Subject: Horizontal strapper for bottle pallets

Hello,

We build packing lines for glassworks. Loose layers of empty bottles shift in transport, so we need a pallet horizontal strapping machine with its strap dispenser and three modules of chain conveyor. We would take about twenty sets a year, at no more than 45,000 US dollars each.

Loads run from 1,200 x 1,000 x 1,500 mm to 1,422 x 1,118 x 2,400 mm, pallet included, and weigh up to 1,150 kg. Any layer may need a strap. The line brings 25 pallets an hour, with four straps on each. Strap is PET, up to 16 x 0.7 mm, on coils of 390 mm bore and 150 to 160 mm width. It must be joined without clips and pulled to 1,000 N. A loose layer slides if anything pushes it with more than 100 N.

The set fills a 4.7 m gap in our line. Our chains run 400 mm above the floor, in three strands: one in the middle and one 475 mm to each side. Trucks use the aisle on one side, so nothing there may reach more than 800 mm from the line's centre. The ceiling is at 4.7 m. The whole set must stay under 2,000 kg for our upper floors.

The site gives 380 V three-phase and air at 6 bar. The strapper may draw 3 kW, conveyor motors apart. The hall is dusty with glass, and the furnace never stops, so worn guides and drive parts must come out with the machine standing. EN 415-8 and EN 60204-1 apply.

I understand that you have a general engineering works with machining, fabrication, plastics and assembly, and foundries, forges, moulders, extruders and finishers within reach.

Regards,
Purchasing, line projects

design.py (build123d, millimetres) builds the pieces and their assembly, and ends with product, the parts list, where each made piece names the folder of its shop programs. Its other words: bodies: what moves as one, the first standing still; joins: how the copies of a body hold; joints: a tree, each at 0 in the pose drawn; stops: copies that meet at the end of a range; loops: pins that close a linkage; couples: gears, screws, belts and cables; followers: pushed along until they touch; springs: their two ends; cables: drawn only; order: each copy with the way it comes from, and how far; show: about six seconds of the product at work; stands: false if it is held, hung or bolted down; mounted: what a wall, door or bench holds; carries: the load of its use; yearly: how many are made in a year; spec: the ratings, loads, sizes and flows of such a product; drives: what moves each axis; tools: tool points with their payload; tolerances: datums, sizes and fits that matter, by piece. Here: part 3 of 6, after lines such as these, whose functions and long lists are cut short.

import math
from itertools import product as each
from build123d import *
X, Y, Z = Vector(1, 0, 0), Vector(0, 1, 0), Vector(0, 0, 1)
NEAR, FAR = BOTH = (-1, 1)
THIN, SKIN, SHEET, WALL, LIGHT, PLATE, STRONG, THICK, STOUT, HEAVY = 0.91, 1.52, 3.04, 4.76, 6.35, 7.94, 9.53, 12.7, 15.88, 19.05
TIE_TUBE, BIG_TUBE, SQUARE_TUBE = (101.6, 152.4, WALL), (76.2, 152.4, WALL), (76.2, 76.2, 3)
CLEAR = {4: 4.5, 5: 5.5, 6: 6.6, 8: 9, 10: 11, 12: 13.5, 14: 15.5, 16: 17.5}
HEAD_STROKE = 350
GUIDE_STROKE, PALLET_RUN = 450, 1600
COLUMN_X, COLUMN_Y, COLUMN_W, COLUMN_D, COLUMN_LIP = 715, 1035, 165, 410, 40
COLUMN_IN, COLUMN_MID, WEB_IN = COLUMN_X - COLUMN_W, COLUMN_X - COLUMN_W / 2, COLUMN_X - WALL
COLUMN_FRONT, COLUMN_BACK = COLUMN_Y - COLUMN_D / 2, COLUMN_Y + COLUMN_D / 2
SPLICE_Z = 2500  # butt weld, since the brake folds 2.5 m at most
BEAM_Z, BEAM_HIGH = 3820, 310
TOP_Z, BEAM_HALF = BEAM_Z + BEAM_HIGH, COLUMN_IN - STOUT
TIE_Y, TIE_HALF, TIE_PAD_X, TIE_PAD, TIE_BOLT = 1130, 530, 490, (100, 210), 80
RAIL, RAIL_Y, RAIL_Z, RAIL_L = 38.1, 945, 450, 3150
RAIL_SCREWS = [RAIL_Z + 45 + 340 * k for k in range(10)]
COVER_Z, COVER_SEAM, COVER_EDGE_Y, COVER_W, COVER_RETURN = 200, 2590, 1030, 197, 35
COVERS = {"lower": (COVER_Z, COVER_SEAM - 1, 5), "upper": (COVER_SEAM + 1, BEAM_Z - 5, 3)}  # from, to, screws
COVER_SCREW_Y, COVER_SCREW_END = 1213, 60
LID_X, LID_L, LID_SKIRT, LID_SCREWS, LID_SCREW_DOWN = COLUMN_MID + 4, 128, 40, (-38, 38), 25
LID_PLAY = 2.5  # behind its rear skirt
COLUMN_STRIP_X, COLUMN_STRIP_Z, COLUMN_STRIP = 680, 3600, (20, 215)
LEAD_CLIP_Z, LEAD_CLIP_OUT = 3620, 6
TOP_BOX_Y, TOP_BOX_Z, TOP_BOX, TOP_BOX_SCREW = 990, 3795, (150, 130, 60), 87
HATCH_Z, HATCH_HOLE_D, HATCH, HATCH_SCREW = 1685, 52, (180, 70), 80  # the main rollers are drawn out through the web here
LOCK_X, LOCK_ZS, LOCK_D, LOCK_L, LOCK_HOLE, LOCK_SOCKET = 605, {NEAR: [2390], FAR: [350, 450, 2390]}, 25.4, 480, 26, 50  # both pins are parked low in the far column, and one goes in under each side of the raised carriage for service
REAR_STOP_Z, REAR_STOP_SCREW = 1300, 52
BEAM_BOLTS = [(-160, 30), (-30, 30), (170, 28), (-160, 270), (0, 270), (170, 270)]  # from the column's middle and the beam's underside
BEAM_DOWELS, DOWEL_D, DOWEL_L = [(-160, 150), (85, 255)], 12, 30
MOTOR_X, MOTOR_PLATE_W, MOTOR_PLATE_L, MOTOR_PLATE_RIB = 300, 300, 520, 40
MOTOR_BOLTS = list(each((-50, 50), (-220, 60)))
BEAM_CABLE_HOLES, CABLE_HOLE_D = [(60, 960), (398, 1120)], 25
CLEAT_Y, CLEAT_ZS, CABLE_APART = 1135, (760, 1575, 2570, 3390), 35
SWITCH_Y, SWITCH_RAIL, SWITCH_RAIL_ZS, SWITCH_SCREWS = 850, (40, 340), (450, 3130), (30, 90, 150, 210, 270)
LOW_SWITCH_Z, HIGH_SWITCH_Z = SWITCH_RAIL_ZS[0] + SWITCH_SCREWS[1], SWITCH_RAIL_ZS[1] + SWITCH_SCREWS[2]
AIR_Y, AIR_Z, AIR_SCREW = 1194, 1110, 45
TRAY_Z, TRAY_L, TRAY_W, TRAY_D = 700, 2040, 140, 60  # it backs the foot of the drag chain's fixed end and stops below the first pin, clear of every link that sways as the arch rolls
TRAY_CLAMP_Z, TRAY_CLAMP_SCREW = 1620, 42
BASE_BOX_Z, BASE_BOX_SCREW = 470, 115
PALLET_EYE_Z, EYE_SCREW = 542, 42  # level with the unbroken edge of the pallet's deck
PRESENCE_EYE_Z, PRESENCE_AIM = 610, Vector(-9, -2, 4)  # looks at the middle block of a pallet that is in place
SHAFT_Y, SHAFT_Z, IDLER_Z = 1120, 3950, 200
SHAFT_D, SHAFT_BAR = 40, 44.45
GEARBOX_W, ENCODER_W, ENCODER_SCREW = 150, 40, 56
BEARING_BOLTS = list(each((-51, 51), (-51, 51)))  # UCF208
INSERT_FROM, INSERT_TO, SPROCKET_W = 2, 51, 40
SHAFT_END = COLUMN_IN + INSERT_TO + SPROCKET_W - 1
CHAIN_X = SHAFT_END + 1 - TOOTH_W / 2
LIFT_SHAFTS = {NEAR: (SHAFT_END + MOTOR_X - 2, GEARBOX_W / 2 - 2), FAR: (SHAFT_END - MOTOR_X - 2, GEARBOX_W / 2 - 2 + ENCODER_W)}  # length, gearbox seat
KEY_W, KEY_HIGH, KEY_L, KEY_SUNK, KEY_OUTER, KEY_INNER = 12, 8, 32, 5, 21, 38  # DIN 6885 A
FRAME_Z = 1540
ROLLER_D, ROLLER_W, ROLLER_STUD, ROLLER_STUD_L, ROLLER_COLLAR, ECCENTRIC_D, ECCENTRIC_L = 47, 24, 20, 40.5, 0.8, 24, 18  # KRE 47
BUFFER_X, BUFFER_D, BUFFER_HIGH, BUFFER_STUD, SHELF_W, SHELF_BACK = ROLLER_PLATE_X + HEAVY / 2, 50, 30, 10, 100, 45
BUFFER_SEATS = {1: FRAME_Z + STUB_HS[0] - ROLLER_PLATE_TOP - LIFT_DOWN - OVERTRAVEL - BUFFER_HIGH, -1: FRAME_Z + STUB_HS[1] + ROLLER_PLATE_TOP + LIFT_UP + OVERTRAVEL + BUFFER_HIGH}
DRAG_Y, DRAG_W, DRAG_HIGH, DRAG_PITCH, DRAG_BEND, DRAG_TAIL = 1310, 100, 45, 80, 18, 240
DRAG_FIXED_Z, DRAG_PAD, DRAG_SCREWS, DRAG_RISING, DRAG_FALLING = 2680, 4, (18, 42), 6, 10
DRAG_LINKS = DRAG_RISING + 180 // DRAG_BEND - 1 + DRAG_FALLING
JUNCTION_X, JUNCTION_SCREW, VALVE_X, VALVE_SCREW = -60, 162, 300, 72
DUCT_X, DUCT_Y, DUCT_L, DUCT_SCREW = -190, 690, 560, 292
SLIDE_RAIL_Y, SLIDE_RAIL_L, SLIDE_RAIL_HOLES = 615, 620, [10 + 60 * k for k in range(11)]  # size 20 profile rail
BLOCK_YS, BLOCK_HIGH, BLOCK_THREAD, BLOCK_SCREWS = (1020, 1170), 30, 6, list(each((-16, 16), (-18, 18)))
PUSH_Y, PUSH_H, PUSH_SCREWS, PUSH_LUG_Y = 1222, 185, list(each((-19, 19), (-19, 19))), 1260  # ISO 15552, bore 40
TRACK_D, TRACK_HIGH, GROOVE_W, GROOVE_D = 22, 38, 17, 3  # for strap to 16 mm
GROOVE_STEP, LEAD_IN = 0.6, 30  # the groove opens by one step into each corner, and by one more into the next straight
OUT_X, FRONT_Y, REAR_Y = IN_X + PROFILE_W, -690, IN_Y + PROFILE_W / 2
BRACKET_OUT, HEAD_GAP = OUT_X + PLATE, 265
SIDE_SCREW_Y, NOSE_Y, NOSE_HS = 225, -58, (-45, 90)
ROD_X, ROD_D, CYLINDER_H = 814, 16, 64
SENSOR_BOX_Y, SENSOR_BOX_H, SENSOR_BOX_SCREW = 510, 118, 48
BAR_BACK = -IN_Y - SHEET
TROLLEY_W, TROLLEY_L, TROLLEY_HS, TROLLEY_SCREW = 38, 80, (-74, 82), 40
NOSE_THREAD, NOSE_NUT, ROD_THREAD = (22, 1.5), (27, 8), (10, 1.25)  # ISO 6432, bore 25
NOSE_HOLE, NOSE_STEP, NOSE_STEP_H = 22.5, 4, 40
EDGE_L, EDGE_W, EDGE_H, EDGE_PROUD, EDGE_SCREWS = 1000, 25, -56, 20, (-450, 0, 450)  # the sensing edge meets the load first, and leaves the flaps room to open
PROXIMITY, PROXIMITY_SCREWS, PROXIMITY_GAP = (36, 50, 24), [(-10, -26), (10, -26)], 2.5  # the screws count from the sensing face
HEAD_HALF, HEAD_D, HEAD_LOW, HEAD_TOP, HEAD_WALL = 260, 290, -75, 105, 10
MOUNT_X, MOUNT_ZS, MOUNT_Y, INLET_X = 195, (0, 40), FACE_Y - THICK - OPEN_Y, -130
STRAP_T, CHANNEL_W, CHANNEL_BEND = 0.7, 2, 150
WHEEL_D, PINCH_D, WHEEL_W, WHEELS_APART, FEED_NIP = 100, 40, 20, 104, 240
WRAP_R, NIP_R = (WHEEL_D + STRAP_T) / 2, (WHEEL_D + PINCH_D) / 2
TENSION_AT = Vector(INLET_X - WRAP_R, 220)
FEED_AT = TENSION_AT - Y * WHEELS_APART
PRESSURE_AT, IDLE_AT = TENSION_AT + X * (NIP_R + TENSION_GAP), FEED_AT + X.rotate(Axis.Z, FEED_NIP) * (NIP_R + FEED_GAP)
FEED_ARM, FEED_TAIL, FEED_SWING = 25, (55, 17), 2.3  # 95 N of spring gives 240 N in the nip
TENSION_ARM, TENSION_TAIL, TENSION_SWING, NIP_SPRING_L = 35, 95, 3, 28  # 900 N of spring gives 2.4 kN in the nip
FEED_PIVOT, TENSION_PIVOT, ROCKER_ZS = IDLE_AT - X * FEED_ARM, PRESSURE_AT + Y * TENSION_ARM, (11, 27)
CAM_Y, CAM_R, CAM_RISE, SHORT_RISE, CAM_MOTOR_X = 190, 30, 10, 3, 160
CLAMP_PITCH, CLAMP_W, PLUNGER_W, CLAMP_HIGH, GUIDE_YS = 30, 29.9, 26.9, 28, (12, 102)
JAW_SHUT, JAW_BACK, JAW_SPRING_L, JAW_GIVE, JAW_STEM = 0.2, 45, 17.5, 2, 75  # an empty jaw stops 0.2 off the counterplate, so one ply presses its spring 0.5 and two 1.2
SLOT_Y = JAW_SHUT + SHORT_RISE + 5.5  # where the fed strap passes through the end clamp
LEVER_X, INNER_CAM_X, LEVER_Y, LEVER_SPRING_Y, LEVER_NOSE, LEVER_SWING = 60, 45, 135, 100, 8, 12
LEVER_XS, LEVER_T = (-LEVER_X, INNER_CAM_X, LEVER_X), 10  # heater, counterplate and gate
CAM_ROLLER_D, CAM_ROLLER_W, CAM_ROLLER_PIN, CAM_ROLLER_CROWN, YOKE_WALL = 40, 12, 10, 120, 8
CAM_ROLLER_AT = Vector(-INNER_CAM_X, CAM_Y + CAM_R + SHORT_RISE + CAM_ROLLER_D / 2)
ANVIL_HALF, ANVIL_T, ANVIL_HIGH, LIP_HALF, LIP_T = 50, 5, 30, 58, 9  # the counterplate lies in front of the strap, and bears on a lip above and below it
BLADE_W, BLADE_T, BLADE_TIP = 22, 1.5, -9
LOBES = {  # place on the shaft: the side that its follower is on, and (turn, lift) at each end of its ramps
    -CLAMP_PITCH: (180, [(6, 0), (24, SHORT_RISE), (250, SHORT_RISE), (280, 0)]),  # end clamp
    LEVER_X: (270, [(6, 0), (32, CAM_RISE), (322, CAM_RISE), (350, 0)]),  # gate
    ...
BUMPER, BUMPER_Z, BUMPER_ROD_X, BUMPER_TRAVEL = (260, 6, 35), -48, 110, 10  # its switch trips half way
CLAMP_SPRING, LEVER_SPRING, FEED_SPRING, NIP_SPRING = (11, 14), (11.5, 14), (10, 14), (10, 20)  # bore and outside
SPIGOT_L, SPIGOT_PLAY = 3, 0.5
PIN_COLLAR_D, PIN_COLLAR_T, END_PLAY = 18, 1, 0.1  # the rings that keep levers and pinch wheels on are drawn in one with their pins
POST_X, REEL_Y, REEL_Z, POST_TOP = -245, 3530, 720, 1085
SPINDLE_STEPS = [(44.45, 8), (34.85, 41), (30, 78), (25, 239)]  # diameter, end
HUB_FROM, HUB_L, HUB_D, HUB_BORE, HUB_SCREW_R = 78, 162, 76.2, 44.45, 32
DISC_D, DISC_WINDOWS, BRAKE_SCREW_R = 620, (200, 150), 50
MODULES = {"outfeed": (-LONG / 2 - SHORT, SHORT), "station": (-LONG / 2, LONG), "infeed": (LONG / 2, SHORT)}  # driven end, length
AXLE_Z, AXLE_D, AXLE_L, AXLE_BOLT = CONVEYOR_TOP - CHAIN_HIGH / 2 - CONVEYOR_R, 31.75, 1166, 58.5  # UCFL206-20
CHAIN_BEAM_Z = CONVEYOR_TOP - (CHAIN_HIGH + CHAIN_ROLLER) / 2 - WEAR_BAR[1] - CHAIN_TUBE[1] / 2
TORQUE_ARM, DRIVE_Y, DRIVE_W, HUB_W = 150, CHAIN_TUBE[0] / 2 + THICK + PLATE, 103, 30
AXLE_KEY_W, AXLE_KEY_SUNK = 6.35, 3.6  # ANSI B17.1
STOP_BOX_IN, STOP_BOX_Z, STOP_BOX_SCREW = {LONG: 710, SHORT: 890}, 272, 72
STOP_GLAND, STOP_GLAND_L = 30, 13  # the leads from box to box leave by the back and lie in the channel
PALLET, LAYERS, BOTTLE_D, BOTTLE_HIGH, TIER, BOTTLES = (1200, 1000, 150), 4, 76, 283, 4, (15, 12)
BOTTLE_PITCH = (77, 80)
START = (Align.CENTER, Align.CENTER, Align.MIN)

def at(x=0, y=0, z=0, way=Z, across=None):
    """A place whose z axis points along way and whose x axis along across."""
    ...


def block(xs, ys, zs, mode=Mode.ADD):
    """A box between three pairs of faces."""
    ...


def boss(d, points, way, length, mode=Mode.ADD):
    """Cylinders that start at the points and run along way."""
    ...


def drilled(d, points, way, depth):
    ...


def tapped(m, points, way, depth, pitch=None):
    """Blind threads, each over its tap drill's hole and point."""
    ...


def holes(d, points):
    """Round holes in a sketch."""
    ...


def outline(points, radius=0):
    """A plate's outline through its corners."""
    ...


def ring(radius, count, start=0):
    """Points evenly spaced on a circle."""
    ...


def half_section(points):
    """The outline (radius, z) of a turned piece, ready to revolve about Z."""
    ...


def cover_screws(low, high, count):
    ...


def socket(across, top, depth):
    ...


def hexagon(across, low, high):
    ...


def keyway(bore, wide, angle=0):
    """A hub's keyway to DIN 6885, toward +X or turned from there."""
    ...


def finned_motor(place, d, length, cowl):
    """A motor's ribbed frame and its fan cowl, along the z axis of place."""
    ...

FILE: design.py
def make_lift_encoder():
    with BuildPart() as encoder:
        with BuildSketch():
            SlotCenterToCenter(2 * ENCODER_SCREW, 16)
            holes(CLEAR[5], [(k * ENCODER_SCREW, 0) for k in BOTH])
        extrude(amount=3)
        Cylinder(45, ENCODER_W - 4, align=START)
        boss(14, [(0, 40, BEAM_CABLE_HOLES[1][0] - MOTOR_X - GEARBOX_W / 2)], Y, 30)
        Hole(52.1 / 2)
    return encoder.part


def make_lift_encoder_rotor():
    with BuildPart() as rotor:
        Cylinder(26, ENCODER_W - 2, align=START)
        Hole(SHAFT_D / 2)
        block((-KEY_W / 2 - 1, KEY_W / 2 + 1), (0, SHAFT_D / 2 + 3.5), (0, ENCODER_W), Mode.SUBTRACT)
    return rotor.part


def make_conveyor_gearmotor():
    """With its torque arm; the motor hangs down."""
    eye = (TORQUE_ARM, CHAIN_BEAM_Z - AXLE_Z)
    with BuildPart() as motor:
        block((-62, 105), (0, DRIVE_W), (-72, 62))
        fillet(motor.edges().filter_by(Axis.Y), 20)
        finned_motor(at(45, 60, -72, -Z), 140, 150, 60)
        block((5, 85), (110, 165), (-190, -110))
        with BuildSketch(Plane.XZ):
            outline([(30, -50), (eye[0] + 18, eye[1] - 16), (eye[0] + 18, eye[1] + 16), (30, 55)], 8)
            holes(CLEAR[10], [eye])
        extrude(amount=PLATE)
        drilled(45.1, [(0, 0, 0)], Y, DRIVE_W)
    return motor.part


def make_conveyor_gearmotor_output():
    with BuildPart() as output:
        Cylinder(22.5, DRIVE_W + 7, align=START)
        Hole(AXLE_D / 2)
        keyway(AXLE_D, AXLE_KEY_W)
    return output.part


def make_roller_stud():
    with BuildPart() as stud:
        boss(ROLLER_STUD, [(0, 0, 0)], -Z, ROLLER_STUD_L)
        boss(ECCENTRIC_D, [(0, 0, 0)], -Z, ECCENTRIC_L)
        boss(34, [(0, 0, 0)], Z, ROLLER_COLLAR - 0.5)
        boss(28, [(0, 0, 0)], Z, ROLLER_COLLAR + ROLLER_W)
        socket(10, ROLLER_COLLAR + ROLLER_W, 6)
        socket(10, 6 - ROLLER_STUD_L, 6)
    return stud.part


def make_profile_rail():
    with BuildPart() as rail:
        block((-10, 10), (0, SLIDE_RAIL_L), (0, 17.5))
        for k in BOTH:
            block((k * 7, k * 10), (0, SLIDE_RAIL_L), (7, 12), Mode.SUBTRACT)
        with Locations(*((0, y, 17.5) for y in SLIDE_RAIL_HOLES)):
            CounterBoreHole(3, 4.75, 8.5)
    return rail.part


def make_rail_block():
    with BuildPart() as part:
        block((-22, 22), (-38.75, 38.75), (4.6, BLOCK_HIGH))
        block((-10.05, 10.05), (-40, 40), (0, 17.55), Mode.SUBTRACT)
        for k in BOTH:
            block((k * 7.05, k * 11), (-38.75, 38.75), (7.05, 11.95))
        tapped(5, [(x, y, BLOCK_HIGH) for x, y in BLOCK_SCREWS], -Z, BLOCK_THREAD)
    return part.part


def make_head_cylinder():
    """ISO 15552. The front face is z = 0 and the rod leaves toward +Z."""
    long = HEAD_STROKE + 105
    with BuildPart() as barrel:
        with BuildSketch():
            RectangleRounded(54, 54, 6)
        extrude(amount=-long)
        boss(35, [(0, 0, 0)], Z, 20)
        boss(14, [(0, 27, -16), (0, 27, 16 - long)], Y, 18)
        drilled(40, [(0, 0, -40)], -Z, HEAD_STROKE + 25)
        drilled(16.1, [(0, 0, 20)], -Z, 60)
        drilled(6, [(x, y, 0) for x, y in PUSH_SCREWS], -Z, 16)
    return barrel.part


PUSH_THREAD = (30, 54)  # ISO 15552, from the front face


def make_head_piston():
    with BuildPart() as piston:
        boss(39.9, [(0, 0, -40 - HEAD_STROKE)], -Z, 25)
        boss(16, [(0, 0, -40 - HEAD_STROKE)], Z, HEAD_STROKE + 40 + PUSH_THREAD[0])
        boss(12, [(0, 0, 0)], Z, PUSH_THREAD[1])
    return piston.part


GUIDE_BARREL = GUIDE_STROKE + 70


def make_guide_cylinder():
    """ISO 6432. The nose's shoulder is z = 0 and the rod leaves toward +Z."""
    with BuildPart() as barrel:
        boss(27, [(0, 0, 0)], -Z, GUIDE_BARREL)
        boss(30, [(0, 0, 0), (0, 0, 22 - GUIDE_BARREL)], -Z, 22)
        boss(22, [(0, 0, 0)], Z, 22)
        boss(10, [(12, 0, -11), (12, 0, 11 - GUIDE_BARREL)], X, 14)
        drilled(25, [(0, 0, -25)], -Z, GUIDE_STROKE + 20)
        drilled(10.1, [(0, 0, 22)], -Z, 50)
    return barrel.part


def make_nose_nut():
    with BuildPart() as nut:
        hexagon(NOSE_NUT[0], 0, NOSE_NUT[1])
        Hole(NOSE_THREAD[0] / 2)
    return nut.part


NOSE_SEAT_Y = NOSE_Y + HEAVY - NOSE_STEP
GUIDE_ROD_END = NOSE_SEAT_Y - BAR_BACK - TROLLEY_L + 16


def make_guide_piston():
    with BuildPart() as piston:
        boss(24.9, [(0, 0, -25)], -Z, 20)
        boss(10, [(0, 0, -25)], Z, GUIDE_ROD_END + 25)
    return piston.part


GUIDE_ROD_L = NOSE_Y - FRONT_Y


def make_guide_rod():
    with BuildPart() as rod:
        Cylinder(ROD_D / 2, GUIDE_ROD_L, align=START)
        chamfer(rod.edges().filter_by(GeomType.CIRCLE), 0.5)
        drilled(8, [(0, 0, 0), (0, 0, GUIDE_ROD_L - 22)], Z, 22)
    return rod.part


def make_reel_brake():
    with BuildPart() as brake:
        Cylinder(58, 21, align=START)
        Hole(SPINDLE_STEPS[2][0] / 2)
    return brake.part


BRAKE_L = HUB_FROM - WALL - SPINDLE_STEPS[1][1]
ROTOR_HOLES = [(x, y, BRAKE_L) for x, y in ring(BRAKE_SCREW_R, 2, 90)]


def make_reel_brake_rotor():
    with BuildPart() as rotor:
        revolve(half_section([(17, 21), (58, 21), (58, BRAKE_L), (41, BRAKE_L), (41, 26), (17, 26)]), Axis.Z)
        drilled(6, ROTOR_HOLES, -Z, 10)
    return rotor.part


def drag_link(length, eyes=True, pins=True):
    """Along X: outer cheeks with eyes at the start, inner cheeks with pins at the end, and two cross bars."""
    r, half = DRAG_HIGH / 2, DRAG_W / 2
    body = ((r + 0.5) * eyes, length - (r + 0.5) * pins)
    block(body, (-r, r), (-half, half))
    for k in BOTH:
        if eyes:
            block((0, r + 1), (-r, r), (k * half, k * (half - 4)))
            boss(DRAG_HIGH, [(0, 0, k * half)], Z * -k, 4)
        if pins:
            block((length - r - 1, length), (-r, r), (k * (half - 4.2), k * (half - 9)))
            boss(DRAG_HIGH, [(length, 0, k * (half - 9))], Z * k, 4.8)
            boss(14, [(length, 0, k * (half - 9))], Z * k, 9)
    block(body, (5 - r, r - 5), (9 - half, half - 9), Mode.SUBTRACT)
    if eyes:
        drilled(14.2, [(0, 0, -half)], Z, DRAG_W)


def make_drag_chain_link():
    with BuildPart() as link:
        drag_link(DRAG_PITCH)
    return link.part


FIXED_END_HOLES, MOVING_END_HOLES = [(v, DRAG_HIGH / 2 + DRAG_PAD, 0) for v in DRAG_SCREWS], [(DRAG_TAIL - v, 0, DRAG_W / 2) for v in DRAG_SCREWS]


def make_drag_chain_fixed_end():
    with BuildPart() as end:
        drag_link(DRAG_PITCH, eyes=False)
        block((0, 55), (DRAG_HIGH / 2, DRAG_HIGH / 2 + DRAG_PAD), (-30, 30))
        drilled(6, FIXED_END_HOLES, -Y, 9)
    return end.part


def make_drag_chain_moving_end():
    with BuildPart() as end:
        drag_link(DRAG_TAIL, pins=False)
        drilled(6, MOVING_END_HOLES, -Z, 9)
    return end.part


# ---------------------------------------------------------------- bought electrics and air; each lies on z = 0

LUG = 4


def enclosure(size, screw, m):
    """A box with a lug for a screw on each side."""
    with BuildSketch() as lugs:
        SlotCenterToCenter(2 * screw, 3 * m)
        holes(CLEAR[m], [(-screw, 0), (screw, 0)])
    extrude(lugs.sketch, LUG)
    with BuildSketch() as case:
        RectangleRounded(*size[:2], 4)
    extrude(case.sketch, size[2])


DRAG_LANES, BASE_GLANDS = (-26, 0, 26), list(each((-48, -24, 24, 48), (25, 55, 85)))
SIDE_GLANDS = list(each((-90, -68), (25, 55, 85)))[:5]  # their leads stay under the carriage when it lies on its buffers


def make_base_connector_box():
    with BuildPart() as box:
        enclosure((205, 130, 110), BASE_BOX_SCREW, 5)
        boss(20, [(102, -48, DRAG_Y - COLUMN_BACK + v) for v in DRAG_LANES], X, 20)
        boss(20, [(-102, y, z) for y, z in BASE_GLANDS], -X, 20)
        boss(16, [(x, 65, z) for x, z in SIDE_GLANDS], Y, 20)
        for k in BOTH:
            block((-70, 70), (k * 10, k * 54), (110, 140))  # sockets for the cabinet's power and signal leads
    return box.part


JUNCTION_GLANDS = (-120, -90, -60, 90, 120)


def make_junction_box():
    with BuildPart() as box:
        enclosure((300, 150, 100), JUNCTION_SCREW, 5)
        boss(20, [(x, 75, 50) for x in JUNCTION_GLANDS], Y, 18)
        boss(20, [(x, 0, 100) for x in JUNCTION_GLANDS[:2]], Z, 18)
    return box.part


VALVE_PORTS = (-50, -30, -10, 10, 30, 50)


def make_valve_island():
    with BuildPart() as island:
        enclosure((120, 100, 35), VALVE_SCREW, 5)
        for k in BOTH:
            block((k * 6, k * 46), (-45, 45), (35, 75))
            boss(26, [(k * 26, -25, 75)], Z, 30)  # its regulator
        block((48, 58), (-45, 45), (35, 75))  # the head's creep valve
        boss(14, [(x, 50, 18) for x in VALVE_PORTS], Y, 16)
        boss(14, [(0, -50, 18)], -Y, 16)
    return island.part


def make_cable_duct():
    with BuildPart() as duct:
        enclosure((DUCT_L, 40, 28), DUCT_SCREW, 5)
        block((-DUCT_L, DUCT_L), (-15, 15), (LUG, 26), Mode.SUBTRACT)
    return duct.part


def make_sensor_box():
    with BuildPart() as box:
        enclosure((80, 70, 40), SENSOR_BOX_SCREW, 5)
    return box.part


def make_photocell(aim):
    with BuildPart() as cell:
        enclosure((70, 30, 72), EYE_SCREW, 4)
        boss(20, [(0, 0, 52)], aim.normalized(), 34)
    return cell.part


def make_stop_button():
    with BuildPart() as box:
        enclosure((122, 150, 80), STOP_BOX_SCREW, 5)
        boss(22, [(0, -35, 80)], Z, 14)
        boss(40, [(0, -35, 94)], Z, 12)
        boss(28, [(0, 25, 80)], Z, 12)
        boss(18, [(0, -75, 20)], -Y, STOP_GLAND_L)
        boss(18, [(k * STOP_GLAND, 0, 0) for k in BOTH], -Z, STOP_GLAND_L)
    return box.part


def make_rear_stop_button():
    with BuildPart() as box:
        enclosure((80, 80, 60), REAR_STOP_SCREW, 5)
        boss(22, [(0, 0, 60)], Z, 14)
        boss(40, [(0, 0, 74)], Z, 12)
        boss(18, [(-40, 25, 20)], -X, STOP_GLAND_L)
    return box.part


def make_top_terminal_box():
    with BuildPart() as box:
        enclosure(TOP_BOX, TOP_BOX_SCREW, 5)
    return box.part


EDGE_HOLES = [(x, 0, 0) for x in EDGE_SCREWS]


def make_sensing_edge():
    """A hollow rubber nose on an aluminium rail, drawn as one solid"""
    with BuildPart() as edge:
        Box(EDGE_L, EDGE_W, TRACK_D + EDGE_PROUD, align=START)
        fillet(edge.edges().filter_by(Axis.X).group_by(Axis.Z)[-1], 10)
        drilled(5, EDGE_HOLES, Z, 10)
    return edge.part


def make_limit_switch():
    with BuildPart() as switch:
        block((-20, 20), (-15, 80), (0, 34))
        block((-20, 20), (80, 120), (0, 40))
        boss(18, [(0, -15, 17)], -Y, 20)
        drilled(CLEAR[5], [(0, 0, 0), (0, SWITCH_SCREWS[1] - SWITCH_SCREWS[0], 0)], Z, 34)
    return switch.part


def make_proximity_switch():
    """Its sensing face is y = 0 and looks toward +Y."""
    with BuildPart() as switch:
        Box(*PROXIMITY, align=(Align.CENTER, Align.MAX, Align.MIN))
        drilled(CLEAR[5], [(x, y, 0) for x, y in PROXIMITY_SCREWS], Z, PROXIMITY[2])
    return switch.part


AIR_PORTS, AIR_OUT, AIR_COIL = (-122, 100), 52, (65, -72)


def make_air_unit():
    """Filter, regulator with knob and gauge, and dump valve on a bracket; the ports are G1/4."""
    with BuildPart() as unit:
        enclosure((56, 32, 34), AIR_SCREW, 5)
        block((-25, 25), AIR_PORTS, (AIR_OUT - 22, AIR_OUT + 22))
        boss(38, [(25, 28, AIR_OUT)], X, 73)
        boss(40, [(-25, 28, AIR_OUT), (-25, 75, AIR_OUT)], -X, 85)
        boss(42, [(0, 28, AIR_OUT + 22)], Z, 24)
        block((-25, -AIR_COIL[0]), (AIR_COIL[1] - 20, AIR_COIL[1] + 20), (AIR_OUT - 15, AIR_OUT + 15))
    return unit.part


CABLE_OUT = 12


def make_cable_cleat():
    with BuildPart() as cleat:
        block((-CABLE_APART - 14, CABLE_APART + 14), (-9, 9), (0, 2 * CABLE_OUT))
        block((-18, 18), (-9, 9), (LUG, 2 * CABLE_OUT), Mode.SUBTRACT)
        drilled(15, [(k * CABLE_APART, -9, CABLE_OUT) for k in BOTH], Y, 18)
        drilled(CLEAR[5], [(0, 0, 0)], Z, LUG)
    return cleat.part


def make_lead_clip():
    with BuildPart() as clip:
        Box(14, 20, 2 * LEAD_CLIP_OUT, align=START)
        drilled(7, [(0, -10, LEAD_CLIP_OUT)], Y, 20)
    return clip.part


TRAY_CLAMP_HOLES, DRAG_CABLES = [(k * TRAY_CLAMP_SCREW, 0, 0) for k in BOTH], (14, 10, 10)


def make_tray_clamp():
    with BuildPart() as clamp:
        Box(100, 20, DRAG_HIGH, align=START)
        for lane, d in zip(DRAG_LANES, DRAG_CABLES):
            drilled(d, [(lane, -10, DRAG_PAD + DRAG_HIGH / 2)], Y, 20)
        drilled(5, TRAY_CLAMP_HOLES, Z, 10)
    return clamp.part


EARTH_LUG = (22, 0, 6)


def make_earth_stud():
    with BuildPart() as stud:
        boss(5, [(0, 0, -5)], Z, 19)
        hexagon(13, 0, 5)
        block((-5, 12), (-5, 5), (5, 6.5))
        boss(7, [EARTH_LUG], -X, 11)
        hexagon(8, 6.5, 5)
    return stud.part


# ---------------------------------------------------------------- bought strapping head

HEAD_ROOF, HEAD_PLUG = HEAD_TOP - HEAD_WALL, (85, 250)
SPRING_Z, SPRING_SEAT, SPRING_L, LEVER_TOP = 26, 85, 30, 40
HEAD_FRONT, HEAD_BACK = TRACK_D + HEAD_WALL, HEAD_D - HEAD_WALL
BUMPER_BACK = BUMPER[1] - LIP_T - BUMPER_TRAVEL


def strap_path():
    """From the inlet in an S round the tension wheel and the feed wheel, and on to the end clamp's slot."""
    cross = math.degrees(math.acos(2 * WRAP_R / WHEELS_APART))
    with BuildLine(mode=Mode.PRIVATE):
        pull = CenterArc(TENSION_AT, WRAP_R, 0, cross - 90)
        feed = CenterArc(FEED_AT, WRAP_R, 90 + cross, FEED_NIP - 90 - cross)
        slope = math.radians(270 - FEED_NIP)
        run = Line(feed @ 1, feed @ 1 + (feed % 1) * (((feed @ 1).Y - SLOT_Y - CHANNEL_BEND * (1 - math.cos(slope))) / math.sin(slope)))
        bend = JernArc(run @ 1, run % 1, CHANNEL_BEND, 270 - FEED_NIP)
        return [Line((INLET_X, HEAD_D + 30), pull @ 0), pull, Line(pull @ 1, feed @ 0), feed, run, bend, Line(bend @ 1, (-1.5 * CLAMP_PITCH, SLOT_Y))]


def spigots(spring, seats, way):
    """Pegs that keep the end coil of a spring on each seat."""
    boss(spring[0] - SPIGOT_PLAY, seats, way, SPIGOT_L)

def make_head_case():
    """Plate case with strap channel and grooves, jaw guide, counterplate lips, camshaft walls, pivots, bumper switch, plug and two mounts."""
    inner, jaws, lane, nose = HEAD_HALF - HEAD_WALL, 1.5 * CLAMP_PITCH, (-GROOVE_W / 2, GROOVE_W / 2), (-TRACK_HIGH / 2, TRACK_HIGH / 2)
    path, (stop_x, stop_y, _) = strap_path(), FEED_PIVOT + Vector(FEED_TAIL)
    with BuildPart() as case:
        block((-HEAD_HALF, HEAD_HALF), (TRACK_D, HEAD_D), (HEAD_LOW, HEAD_TOP))
        block((-inner, inner), (HEAD_FRONT, HEAD_BACK), (HEAD_LOW, HEAD_ROOF), Mode.SUBTRACT)
        block((-72, 72), (0, 40), (nose[1], 85), Mode.SUBTRACT)
        boss(70, [(k * MOUNT_X, HEAD_D, sum(MOUNT_ZS) / 2) for k in BOTH], Y, MOUNT_Y - HEAD_D)
        drilled(12, [(k * MOUNT_X, MOUNT_Y, z) for k in BOTH for z in MOUNT_ZS], -Y, 28)
        with Locations((*HEAD_PLUG, HEAD_TOP)):
            Box(44, 70, 60, align=START)

        # Camshaft walls and lever pins
        for k, pin in zip(BOTH, (16, 31)):
            block((k * 70, k * 80), (115, CAM_Y + 35), (-45, HEAD_ROOF))
            boss(12, [(k * 70, LEVER_Y, 0)], X * -k, pin)
        for k in BOTH:
            boss(PIN_COLLAR_D, [(x + k * (LEVER_T / 2 + END_PLAY), LEVER_Y, 0) for x in LEVER_XS], X * k, PIN_COLLAR_T)
        drilled(25.1, [(-80, CAM_Y, 0)], X, HEAD_HALF + 80)
        drilled(58, [(HEAD_HALF, CAM_Y, 0)], -X, 2.5)
        with Locations((CAM_MOTOR_X, CAM_Y, HEAD_TOP)):
            Box(62, 62, 3 * HEAD_WALL, mode=Mode.SUBTRACT)

        # Face: the groove with a flared entry and a funnel behind the jaws, and the ways of gate, counterplate and jaws
        block((2 - HEAD_GAP, HEAD_GAP - 2), (0, TRACK_D), nose)
        block((-HEAD_GAP, HEAD_GAP), (0, 1.5), (0, nose[1]), Mode.SUBTRACT)
        block((-LIP_HALF, LIP_HALF), (-LIP_T, GROOVE_D), nose)
        block((-52, 52), GUIDE_YS, (-24, 18))
        block((-38, 38), (HEAD_FRONT, SPRING_SEAT), (18, HEAD_ROOF))
        block((-jaws, jaws), (0, GUIDE_YS[1]), (-CLAMP_HIGH / 2 - 0.05, CLAMP_HIGH / 2 + 0.05), Mode.SUBTRACT)
        for k in BOTH:
            block([(k * CLAMP_PITCH + s * (CLAMP_W - PLUNGER_W)) / 2 for s in BOTH], (JAW_BACK + 5, GUIDE_YS[1]), (-24, 18))
        block((-jaws, jaws), (0, GUIDE_YS[0]), (0, nose[1]), Mode.SUBTRACT)
        with BuildSketch():
            outline([(-HEAD_GAP, -LIP_T), (HEAD_GAP, -LIP_T), (HEAD_GAP, GROOVE_D), (jaws + 2 * LEAD_IN, GROOVE_D), (jaws, CAM_RISE + 1), (jaws, GROOVE_D),
                     (LEAD_IN - HEAD_GAP, GROOVE_D), (-HEAD_GAP, GROOVE_D + 2 * GROOVE_STEP)])
        extrude(amount=GROOVE_W / 2, both=True, mode=Mode.SUBTRACT)
        with BuildSketch(Plane.YZ):
            with Locations((LEVER_Y, 0)):
                Circle(LEVER_Y + ANVIL_T + 0.1)
            with Locations((GROOVE_D, -ANVIL_HIGH / 2 - 1)):
                Rectangle(2 * LIP_T, TRACK_HIGH, align=(Align.MAX, Align.MIN), mode=Mode.INTERSECT)
        extrude(amount=ANVIL_HALF + 0.3, both=True, mode=Mode.SUBTRACT)

        # Strap guide: pockets for the four wheels, and a closed channel from the inlet to the jaws
        block((-inner, -100), (HEAD_FRONT, HEAD_BACK), (-WHEEL_W / 2, WHEEL_W / 2))
        block((INLET_X - 10, INLET_X + 10), (HEAD_D, HEAD_D + 30), (-16, 16))
        with BuildSketch():
            with Locations(TENSION_AT, FEED_AT):
                Circle(WHEEL_D / 2 + 0.2)
            with Locations(IDLE_AT):
                Circle(PINCH_D / 2 + 1)
            with Locations(PRESSURE_AT):
                Circle(PINCH_D / 2 + 2.5)
        extrude(amount=WHEEL_W / 2, both=True, mode=Mode.SUBTRACT)
        with BuildSketch():
            trace(path, CHANNEL_W)
        extrude(amount=GROOVE_W / 2, both=True, mode=Mode.SUBTRACT)
        block((INLET_X - 2.5, INLET_X + 2.5), (HEAD_D, HEAD_D + 30), lane, Mode.SUBTRACT)
        drilled(25.1, [p + Z * HEAD_ROOF for p in (TENSION_AT, FEED_AT)], Z, HEAD_WALL)

        # Rocker pins and the feed rocker's stop
        for pivot in (FEED_PIVOT, TENSION_PIVOT):
            boss(18, [pivot + Z * HEAD_ROOF], -Z, HEAD_ROOF - ROCKER_ZS[1] - 0.1)
            boss(12, [pivot + Z * HEAD_ROOF], -Z, HEAD_ROOF - ROCKER_ZS[0])
        boss(18, [TENSION_PIVOT], Z, ROCKER_ZS[0] - 0.1)
        block((stop_x - 8, stop_x + 8), (stop_y, stop_y + 10), (ROCKER_ZS[0], HEAD_ROOF))

        # Spring seats
        spigots(CLAMP_SPRING, [(k * CLAMP_PITCH, SPRING_SEAT, SPRING_Z) for k in (-1, 0, 1)], Y)
        spigots(LEVER_SPRING, [(x, LEVER_SPRING_Y, HEAD_ROOF) for x in LEVER_XS], -Z)
        spigots(FEED_SPRING, [(stop_x, HEAD_FRONT, sum(ROCKER_ZS) / 2)], Y)
        spigots(NIP_SPRING, [(TENSION_PIVOT.X + TENSION_TAIL, HEAD_BACK, 0)], -Y)

        # Bumper guides and switch
        drilled(10.1, [(k * BUMPER_ROD_X, TRACK_D, BUMPER_Z) for k in BOTH], Y, HEAD_WALL)
        block((BUMPER_ROD_X + 8, BUMPER_ROD_X + 28), (HEAD_FRONT, HEAD_FRONT + 20), (BUMPER_Z - 6, BUMPER_Z + 6))
    return case.part


def make_head_cover():
    with BuildPart() as cover:
        block((-HEAD_HALF, HEAD_HALF), (TRACK_D, HEAD_D), (HEAD_LOW - 5, HEAD_LOW))
    return cover.part


def servo(gear, gear_l, frame, frame_l):
    """Planetary gearbox, motor, encoder cap and plug, standing on z = 0."""
    Cylinder(gear / 2, gear_l, align=START)
    with BuildSketch(Plane.XY.offset(gear_l)) as section:
        RectangleRounded(frame, frame, 8)
    extrude(section.sketch, frame_l)
    boss(frame - 8, [(0, 0, gear_l + frame_l)], Z, 25)
    boss(20, [(0, 0, gear_l + frame_l - 15)], X, frame / 2 + 20)


def make_wheel_servo(*sizes):
    with BuildPart() as motor:
        servo(*sizes)
        drilled(25.1, [(0, 0, 0)], Z, 30.5)
    return motor.part


def make_cam_servo():
    with BuildPart() as motor:
        servo(80, 45, 60, 100)
        block((-31, 31), (-31, 31), (-HEAD_TOP, 0))
        block((-45, 45), (-45, 45), (-HEAD_TOP - 45, 45 - HEAD_TOP))
        drilled(25.1, [(-45, 0, -HEAD_TOP)], X, 90)
    return motor.part


def make_strap_wheel():
    with BuildPart() as wheel:
        with BuildSketch():
            Circle(WHEEL_D / 2)
            holes(14, ring(32, 6))
        extrude(amount=WHEEL_W / 2, both=True)
        boss(25, [(0, 0, 0)], Z, HEAD_TOP + 30)
    return wheel.part


def rocker(wheel):
    """An arm from the pivot at the origin to the pin of a pinch wheel."""
    with BuildSketch(Plane.XY.offset(ROCKER_ZS[0])) as arm:
        SlotCenterPoint(wheel / 2, (0, 0), 18)
        holes(12.1, [(0, 0)])
    extrude(arm.sketch, ROCKER_ZS[1] - ROCKER_ZS[0])
    under = WHEEL_W / 2 + END_PLAY
    boss(12, [wheel - Z * under], Z, ROCKER_ZS[0] + under)
    boss(PIN_COLLAR_D, [wheel - Z * under], -Z, PIN_COLLAR_T)


def make_feed_rocker():
    (reach, back), seat = FEED_TAIL, HEAD_FRONT + SPRING_L - FEED_PIVOT.Y
    with BuildPart() as arm:
        rocker(X * FEED_ARM)
        block((FEED_ARM - 8, FEED_ARM + 8), (0, back), ROCKER_ZS)
        block((FEED_ARM, reach + 8), (seat, back), ROCKER_ZS)
        spigots(FEED_SPRING, [(reach, seat, sum(ROCKER_ZS) / 2)], -Y)
    return arm.part


def make_tension_rocker():
    """A bell crank: its spring shuts the nip, and its cam opens it by the roller in its yoke."""
    seat, (x, y, _) = HEAD_BACK - NIP_SPRING_L - TENSION_PIVOT.Y, CAM_ROLLER_AT - TENSION_PIVOT
    wide, high = CAM_ROLLER_W / 2 + END_PLAY, CAM_ROLLER_D / 2 + 1
    with BuildPart() as arm:
        rocker(-Y * TENSION_ARM)
        block((7, 34), (seat - 14, seat), ROCKER_ZS)
        block((22, TENSION_TAIL + 11), (seat - 14, seat), (-12, ROCKER_ZS[1]))
        block((x - wide - YOKE_WALL, x + wide + YOKE_WALL), (y - YOKE_WALL, seat), (-high - YOKE_WALL, high + YOKE_WALL))
        block((x - wide, x + wide), (y - YOKE_WALL, seat), (-high, high), Mode.SUBTRACT)
        boss(CAM_ROLLER_PIN, [(x - wide, y, 0)], X, 2 * wide)
        spigots(NIP_SPRING, [(TENSION_TAIL, seat, 0)], Y)
    return arm.part


def make_cam_roller():
    """Hardened, and crowned because its rocker tilts it on the cam. Its needles are left off"""
    half, bore = CAM_ROLLER_W / 2, CAM_ROLLER_PIN / 2 + 0.05
    rim = CAM_ROLLER_D / 2 - CAM_ROLLER_CROWN + math.sqrt(CAM_ROLLER_CROWN ** 2 - half ** 2)
    with BuildPart() as roller:
        with BuildSketch(Plane.XZ):
            with BuildLine():
                Polyline((rim, half), (bore, half), (bore, -half), (rim, -half))
                ThreePointArc((rim, -half), (CAM_ROLLER_D / 2, 0), (rim, half))
            make_face()
        revolve(axis=Axis.Z)
    return roller.part


def cam_outline(follower, knots):
    """A cam for a follower at that angle: dwells between knots of one lift, and cosine ramps between the others."""
    def spot(turn, lift):
        return ring(CAM_R + lift, 1, follower + turn)[0]

    with BuildSketch() as cam:
        with BuildLine():
            for (a, low), (b, high) in zip(knots, [*knots[1:], (knots[0][0] + 360, knots[0][1])]):
                if low == high:
                    ThreePointArc(spot(a, low), spot((a + b) / 2, low), spot(b, low))
                else:
                    Spline(*(spot(a + (b - a) * k / 6, low + (high - low) * (1 - math.cos(math.pi * k / 6)) / 2) for k in range(7)), tangents=[ring(1, 1, follower + turn + 90)[0] for turn in (a, b)])
        make_face()
    return cam.sketch


def make_camshaft():
    """Seven cams, and the dial that shows their angle outside the case."""
    with BuildPart() as shaft:
        boss(25, [(-80, 0, 0)], X, HEAD_HALF + 80)
        boss(56, [(HEAD_HALF, 0, 0)], -X, 2)
        for x, lobe in LOBES.items():
            extrude(Plane.YZ.offset(x) * cam_outline(*lobe), 6, both=True)
    return shaft.part


def make_clamp_plunger():
    """Pushes its jaw through a spring: the stem's room in front, the return spring's lug on top and a round follower behind."""
    front, nose = JAW_BACK + JAW_SPRING_L, CAM_Y - CAM_R - 10
    with BuildPart() as plunger:
        block((-PLUNGER_W / 2, PLUNGER_W / 2), (front, GUIDE_YS[1]), (-CLAMP_HIGH / 2, CLAMP_HIGH / 2))
        block((-8, 8), (GUIDE_YS[1], nose - 15), (-CLAMP_HIGH / 2, CLAMP_HIGH / 2))
        block((-5, 5), (nose - 15, nose), (-8, 8))
        boss(20, [(-5, nose, 0)], X, 10)
        block((-8, 8), (SPRING_SEAT + SPRING_L, SPRING_SEAT + SPRING_L + 8), (0, SPRING_Z + 8))
        spigots(CLAMP_SPRING, [(0, SPRING_SEAT + SPRING_L, SPRING_Z)], -Y)
        drilled(12.1, [(0, front, 0)], Y, JAW_STEM - front)
        drilled(16.1, [(0, JAW_STEM, 0)], Y, 5 + JAW_GIVE)
    return plunger.part


def jaw(face, teeth):
    """A block with teeth across its face, and a headed stem that the plunger holds."""
    block((-CLAMP_W / 2, CLAMP_W / 2), (face, JAW_BACK), (-CLAMP_HIGH / 2, CLAMP_HIGH / 2))
    boss(12, [(0, JAW_BACK, 0)], Y, JAW_STEM - JAW_BACK)
    boss(16, [(0, JAW_STEM, 0)], Y, 5)
    with Locations(*((x, face, 0) for x in teeth)):
        Box(1, 1, CLAMP_HIGH, rotation=(0, 0, 45), mode=Mode.SUBTRACT)


def make_slotted_strap_clamp():
    """Grips the end that has come round the track. The fed strap runs through its slot, whose far edge is the fixed blade of the cutter."""
    half, front, back = CLAMP_W / 2, SLOT_Y - CHANNEL_W / 2, SLOT_Y + CHANNEL_W / 2
    with BuildPart() as clamp:
        jaw(JAW_SHUT + SHORT_RISE, range(-9, 12, 3))
        with BuildSketch():
            outline([(-half, front - 0.5), (half, front), (half, back), (-half, back + SHORT_RISE + 0.5)])
        extrude(amount=GROOVE_W / 2, both=True, mode=Mode.SUBTRACT)
    return clamp.part


def make_strap_clamp():
    """Holds the tight loop by its outer half, so that the two plies stay apart where the blade goes in."""
    face = JAW_SHUT + CAM_RISE
    with BuildPart() as clamp:
        jaw(face, range(3, 15, 3))
        with BuildSketch():
            outline([(-CLAMP_W / 2, face), (0, face), (-CLAMP_W / 2, face + 3)])
        extrude(amount=CLAMP_HIGH / 2, both=True, mode=Mode.SUBTRACT)
    return clamp.part


def make_press_and_cutter():
    """Its bevelled edge shears the strap at the end clamp's slot, and its face presses the seal, under the tip of the lifted heater."""
    face, edge = JAW_SHUT + CAM_RISE, 0.2 - CLAMP_W / 2
    with BuildPart() as press:
        jaw(face, range(-8, 12, 4))
        block((-CLAMP_W / 2, CLAMP_W / 2), (face, face + 5), (10, CLAMP_HIGH / 2), Mode.SUBTRACT)
        with BuildSketch():
            outline([(edge, face), (edge + 3, face), (edge + 3, face + 1.5)])
        extrude(amount=CLAMP_HIGH / 2, both=True, mode=Mode.SUBTRACT)
    return press.part


LEVER_TAIL, OVER_FACE = CAM_Y - LEVER_Y, TRACK_HIGH / 2 + 2


def lever(lift, tip):
    """A lever about the X axis, with a seat for its spring on top, whose tail lies under its cam at that lift."""
    tail, nose_z, seat = LEVER_TAIL, -CAM_R - lift - LEVER_NOSE, (0, LEVER_SPRING_Y - LEVER_Y, LEVER_TOP)
    with BuildSketch(Plane.YZ) as side:
        outline([*tip, (-25, 20), (-11, 0), (-11, nose_z - 16), (tail + 6, nose_z - 16), (tail + 6, nose_z), (tail - 6, nose_z), (tail - 10, nose_z - 6), (11, nose_z - 6), (11, LEVER_TOP), (-60, LEVER_TOP)])
        with Locations((tail, nose_z)):
            Circle(LEVER_NOSE)
        holes(12.1, [(0, 0)])
    extrude(side.sketch, LEVER_T / 2, both=True)
    boss(LEVER_SPRING[1], [seat], -Z, SPIGOT_L)
    spigots(LEVER_SPRING, [seat], Z)


def make_counterplate():
    """Its front is round about the lever's pin, and a ramp leads the returning strap in behind it."""
    face, entry = -LEVER_Y, -INNER_CAM_X - ANVIL_HALF
    with BuildPart() as plate:
        lever(0, [(face + 2, 32), (face - ANVIL_T, OVER_FACE), (face - ANVIL_T, 0), (face, 0), (face, OVER_FACE)])
        with BuildSketch():
            outline([(entry, face - ANVIL_T), (entry + 2 * ANVIL_HALF, face - ANVIL_T), (entry + 2 * ANVIL_HALF, face), (entry + 8, face), (entry, face - 3)])
        extrude(amount=ANVIL_HIGH / 2, both=True)
        boss(2 * (LEVER_Y + ANVIL_T), [(entry, 0, 0)], X, 2 * ANVIL_HALF, Mode.INTERSECT)
    return plate.part


def make_head_gate():
    """Two leaves on a bar cover the head's grooves during the feed, and lift before the strap is pulled back."""
    front, top = -LEVER_Y - LIP_T, 35
    with BuildPart() as gate:
        lever(0, [(front, top), (front, OVER_FACE)])
        block((2 - HEAD_GAP - LEVER_X, HEAD_GAP - 2 - LEVER_X), (front, front + 3.5), (OVER_FACE, top))
        for k in BOTH:
            start, end = sorted(k * x - LEVER_X for x in (LIP_HALF + 0.5, HEAD_GAP - 2))
            with BuildSketch(Plane.XY.offset(-6)):
                outline([(start, front + 3), (end, front + 3), (end, -LEVER_Y - 0.2), (start + 10, -LEVER_Y - 0.2), (start, -LEVER_Y - 2)])
            extrude(amount=top + 6)
    return gate.part


def nose_angle(lift):
    """At the heater lever's pin, between the camshaft and the nose."""
    arm, reach = math.hypot(LEVER_TAIL, CAM_R + CAM_RISE + LEVER_NOSE), CAM_R + lift + LEVER_NOSE
    return math.degrees(math.acos((arm ** 2 + LEVER_TAIL ** 2 - reach ** 2) / (2 * arm * LEVER_TAIL)))


def make_heater():
    """Drawn lifted. Lowered, its blade covers the strap's width and lies one ply off the counterplate."""
    def raised(*points):
        return [tuple(Vector(y - LEVER_Y, z).rotate(Axis.Z, nose_angle(0) - nose_angle(CAM_RISE)))[:2] for y, z in points]

    back, low, high = STRAP_T + BLADE_T, OVER_FACE + 1, OVER_FACE + 11
    with BuildPart() as heater:
        lever(CAM_RISE, raised((5, high), (5, low)))
        with BuildSketch(Plane.YZ):
            outline(raised((5, low), (14, low), (14, high), (5, high)))
        extrude(amount=LEVER_X + BLADE_W / 2)
        with BuildSketch(Plane.YZ.offset(LEVER_X)):
            outline(raised((STRAP_T, BLADE_TIP), (back - BLADE_T / 2, BLADE_TIP - 3), (back, BLADE_TIP), (back, low), (8, low), (8, high), (STRAP_T, high)))
        extrude(amount=BLADE_W / 2, both=True)
    return heater.part


def make_head_bumper():
    """The load pushes it back; a rod's collar then passes the switch that ends the head's advance."""
    with BuildPart() as bumper:
        Box(*BUMPER, align=(Align.CENTER, Align.MAX, Align.CENTER))
        boss(12, [(0, 0, 0)], Y, TRACK_D - BUMPER_BACK - BUMPER_TRAVEL)
        boss(10, [(k * BUMPER_ROD_X, 0, 0) for k in BOTH], Y, HEAD_FRONT - BUMPER_BACK)
        boss(14, [(k * BUMPER_ROD_X, HEAD_FRONT - BUMPER_BACK, 0) for k in BOTH], Y, 4)
    return bumper.part


# ---------------------------------------------------------------- the load

def make_pallet():
    long, wide, high = PALLET
    with BuildPart() as pallet:
        with BuildSketch():
            RectangleRounded(long, wide, 30)
        extrude(amount=high)
        for plane, apart, opening in ((Plane.XZ, 530, 270), (Plane.YZ, 460, 300)):
            with BuildSketch(plane):
                with Locations((0, 65)), GridLocations(apart, 0, 2, 1):
                    RectangleRounded(opening, 85, 8)
                    with Locations((0, 62)), GridLocations(opening / 5, 0, 5, 1):
                        Rectangle(32, 14)
            extrude(amount=long, both=True, mode=Mode.SUBTRACT)
    return pallet.part


def make_bottle_layer():
    """The outer row of bottles; those inside it are one block"""
    r, spans = BOTTLE_D / 2, [(n - 1) * pitch for n, pitch in zip(BOTTLES, BOTTLE_PITCH)]
    with BuildPart(mode=Mode.PRIVATE) as bottle:
        revolve(half_section([(0, 0), (r, 0), (r, 160), (19, 205), (13, BOTTLE_HIGH), (0, BOTTLE_HIGH)]), Axis.Z)
    row = [p for p in GridLocations(*BOTTLE_PITCH, *BOTTLES) if abs(p.position.X) > spans[0] / 2 - 1 or abs(p.position.Y) > spans[1] / 2 - 1]
    with BuildPart() as layer:
        Box(spans[0] - r, spans[1] - r, 150, align=START)
        Box(spans[0] - 3 * r, spans[1] - 3 * r, BOTTLE_HIGH, align=START)
        with Locations(*row):
            add(bottle.part)
    return layer.part


def make_tier_sheet():
    with BuildPart() as sheet:
        with BuildSketch(Plane.XY.offset(TIER)):
            RectangleRounded(*PALLET[:2], 10)
        extrude(amount=-28)
        with BuildSketch():
            RectangleRounded(PALLET[0] - 2 * TIER, PALLET[1] - 2 * TIER, 6)
        extrude(amount=-28, mode=Mode.SUBTRACT)
    return sheet.part


# ---------------------------------------------------------------- places

def upright(side, x, t, y=0, z=FRAME_Z):
    """A plate square to X, from x outward on that side; its sketch is (y, z)."""
    return at(side * x - t * (side < 0), y, z, X)


def facing(side, y, t, x=0, z=FRAME_Z):
    """A plate square to Y, from y back; its sketch is (x, z) with x outward on that side."""
    return at(side * x, y + t * (side > 0), z, Y * -side, X * side)


def lying(side, z, t, x, y):
    """A level plate from z up; its sketch is (x, y) with x outward on that side."""
    return at(side * x, y, z + t * (side < 0), Z * side, X * side)


def outward(x, spots, z=FRAME_Z, sides=BOTH):
    """Screws on both sides whose heads bear at x and look outward."""
    return [at(s * x, y, z + h, X * s) for s in sides for y, h in spots]


def on(places, *others):
    """Each of the others, set on each of the places."""
    return [place * other for place in places for other in others]


def lugs(places, screw):
    return on(places, at(-screw, 0, LUG), at(screw, 0, LUG))


def behind(places, grip):
    """A nut on each screw, behind what it clamps."""
    return on(places, at(0, 0, -grip, -Z))


def spindle(distance, y=0, z=0, way=X, across=None):
    return at(POST_X + distance, REEL_Y + y, REEL_Z + z, way, across)


def drag_bends(lift):
    """The angle at each pin of the drag chain: its arch rolls on by one link for two pitches of lift."""
    start = DRAG_RISING + lift / 2 / DRAG_PITCH
    return [DRAG_BEND * max(0, min(k + 1, start + 180 / DRAG_BEND) - max(k, start)) for k in range(DRAG_LINKS + 1)]


def modules(size=None):
    return [(x, length) for x, length in MODULES.values() if size in (None, length)]


P = {}  # the places of each piece's copies

P["Foot"] = [lying(s, 0, HEAVY, COLUMN_MID, COLUMN_Y) for s in BOTH]
P["Gusset"] = [at(s * COLUMN_MID - k * THICK / 2, COLUMN_Y + k * COLUMN_D / 2, HEAVY, X * k, Y * k) for s in BOTH for k in BOTH]
P["Near lower column"], P["Far lower column"] = ([at(s * COLUMN_X, COLUMN_Y, HEAVY)] for s in BOTH)
P["Near upper column"], P["Far upper column"] = ([at(s * COLUMN_X, COLUMN_Y, SPLICE_Z)] for s in BOTH)
P["Near column head"], P["Far column head"] = ([at(s * COLUMN_X, COLUMN_Y, BEAM_Z)] for s in BOTH)
P["Blanking plug"] = outward(COLUMN_X, [(SHAFT_Y, 0)], SHAFT_Z)
P["Head plate"] = [upright(s, COLUMN_IN, STOUT, COLUMN_Y, BEAM_Z) for s in BOTH]
P["Column lid"] = [at(s * LID_X, COLUMN_Y - LID_PLAY / 2, TOP_Z, X, -Y) for s in BOTH]
P["Lid screw"] = [at(s * LID_X + x, COLUMN_FRONT, TOP_Z - LID_SCREW_DOWN, -Y) for s in BOTH for x in LID_SCREWS]
P["Column strip"] = [at(COLUMN_STRIP_X, COLUMN_FRONT, COLUMN_STRIP_Z, -Y)]
P["Roller hatch"] = outward(COLUMN_X, [(RAIL_Y, 0)], HATCH_Z)
P["Hatch screw"] = on(P["Roller hatch"], *(at(k * HATCH_SCREW, 0, SKIN) for k in BOTH))
P["Locking socket"] = [at(s * LOCK_X, COLUMN_FRONT + WALL, z, Y) for s in BOTH for z in LOCK_ZS[s]]
P["Locking pin"] = P["Locking socket"][1:3]
P["Stop shelf"] = [lying(s, z - THICK * (k > 0), THICK, WEB_IN, RAIL_Y) for s in BOTH for k, z in BUFFER_SEATS.items()]
P["Buffer"] = [at(s * BUFFER_X, RAIL_Y, z, Z * k) for s in BOTH for k, z in BUFFER_SEATS.items()]
P["Guide rail"] = [at(s * WEB_IN, RAIL_Y, RAIL_Z, Z, X * -s) for s in BOTH]
P["Guide rail screw"] = outward(COLUMN_X, [(RAIL_Y, z) for z in RAIL_SCREWS], 0)
P["Lower chain cover"], P["Upper chain cover"] = ([at(s * (COLUMN_IN - SKIN), COVER_EDGE_Y, (low + high) / 2, Z * -s, Y) for s in BOTH] for low, high, _ in COVERS.values())
P["Cover screw"] = [at(s * (COLUMN_IN - SKIN), COVER_SCREW_Y, z, X * -s) for s in BOTH for cover in COVERS.values() for z in cover_screws(*cover)]
P["Drag chain tray"] = [at(-COLUMN_X, DRAG_Y, TRAY_Z, Z, -Y)]
P["Tray clamp"] = [at(SHEET - COLUMN_X, DRAG_Y, TRAY_CLAMP_Z, X)]
P["Tray clamp screw"] = on(P["Tray clamp"], *(at(k * TRAY_CLAMP_SCREW, 0, -SHEET, -Z) for k in BOTH))
P["Switch rail"] = [upright(NEAR, COLUMN_X, PLATE, SWITCH_Y, z) for z in SWITCH_RAIL_ZS]
P["Lift limit switch"] = [at(-COLUMN_X - PLATE, SWITCH_Y, z, -X, Y * k) for k, z in zip(BOTH, (LOW_SWITCH_Z, HIGH_SWITCH_Z))]
P["Limit switch screw"] = on(P["Lift limit switch"], at(0, 0, 34), at(0, SWITCH_SCREWS[1] - SWITCH_SCREWS[0], 34))
P["Cable cleat"] = [at(-COLUMN_X, CLEAT_Y, z, -X) for z in CLEAT_ZS]
P["Air unit"] = [at(-COLUMN_X, AIR_Y, AIR_Z, -X, Z)]
P["Base connector box"] = [at(-COLUMN_MID, COLUMN_BACK, BASE_BOX_Z, Y, Z)]
P["Top terminal box"] = [at(-COLUMN_X, TOP_BOX_Y, TOP_BOX_Z, -X)]
P["Rear stop button"] = [at(COLUMN_MID, COLUMN_BACK, REAR_STOP_Z, Y, Z)]
P["Column fitting screw"] = (on(P["Cable cleat"], at(z=LUG)) + lugs(P["Air unit"], AIR_SCREW) + lugs(P["Base connector box"], BASE_BOX_SCREW)
                             + lugs(P["Top terminal box"], TOP_BOX_SCREW) + lugs(P["Rear stop button"], REAR_STOP_SCREW))
P["Pallet photocell"], P["Presence photocell"] = ([at(COLUMN_MID, COLUMN_FRONT, z, -Y)] for z in (PALLET_EYE_Z, PRESENCE_EYE_Z))
P["Pallet photocell screw"] = lugs(P["Pallet photocell"] + P["Presence photocell"], EYE_SCREW)
P["Lower tie"] = [at(-TIE_HALF, TIE_Y, HEAVY + THICK + TIE_TUBE[1] / 2, X)]
P["Tie pad"] = [at(s * TIE_PAD_X, TIE_Y, HEAVY) for s in BOTH]
P["Tie bolt"] = on(P["Tie pad"], *(at(0, k * TIE_BOLT, THICK) for k in BOTH))
P["Top beam"] = [at(0, COLUMN_Y, TOP_Z, X, -Y)]
P["Beam end plate"] = [upright(s, BEAM_HALF, STOUT, COLUMN_Y, BEAM_Z) for s in BOTH]
P["Beam bolt"] = [at(s * BEAM_HALF, COLUMN_Y + y, BEAM_Z + z, X * -s) for s in BOTH for y, z in BEAM_BOLTS]
P["Beam dowel"] = [at(s * (COLUMN_IN - DOWEL_L / 2), COLUMN_Y + y, BEAM_Z + z, X * s) for s in BOTH for y, z in BEAM_DOWELS]
P["Grommet"] = [at(x, y, TOP_Z) for x, y in BEAM_CABLE_HOLES]
P["Motor plate"] = [at(MOTOR_X, COLUMN_FRONT, BEAM_Z, Y)]

P["Lift gearmotor"] = [at(MOTOR_X, SHAFT_Y, SHAFT_Z)]
P["Lift gearmotor output"] = [at(MOTOR_X, SHAFT_Y, SHAFT_Z, X)]
P["Gearmotor bolt"] = [at(MOTOR_X + x, SHAFT_Y + y, BEAM_Z - WALL, -Z) for x, y in MOTOR_BOLTS]
P["Lift encoder"] = P["Lift encoder rotor"] = [at(MOTOR_X + GEARBOX_W / 2, SHAFT_Y, SHAFT_Z, X)]
P["Encoder screw"] = on(P["Lift encoder"], *(at(k * ENCODER_SCREW, 0, 3) for k in BOTH))
P["Long lift shaft"], P["Short lift shaft"] = ([at(s * SHAFT_END, SHAFT_Y, SHAFT_Z, X * -s, Z)] for s in BOTH)
P["Gearbox key"] = [at(s * (SHAFT_END - LIFT_SHAFTS[s][0] + KEY_INNER), SHAFT_Y, SHAFT_Z + SHAFT_D / 2 - KEY_SUNK) for s in BOTH]
P["Sprocket key"] = [at(s * (SHAFT_END - KEY_OUTER), SHAFT_Y, SHAFT_Z + SHAFT_D / 2 - KEY_SUNK) for s in BOTH]
P["Lift bearing"] = outward(COLUMN_IN, [(SHAFT_Y, 0)], SHAFT_Z)
P["Lift bearing insert"] = on(P["Lift bearing"], at(z=INSERT_FROM))
P["Lift bearing bolt"] = on(P["Lift bearing"], *(at(x, y, 15) for x, y in BEARING_BOLTS))
P["Lift sprocket"] = [at(s * CHAIN_X, SHAFT_Y, SHAFT_Z, X * -s, Y * -s) for s in BOTH]
P["Shaft end cap"] = outward(SHAFT_END + 1, [(SHAFT_Y, 0)], SHAFT_Z)
P["Shaft lock washer"] = on(P["Shaft end cap"], at(z=THICK))
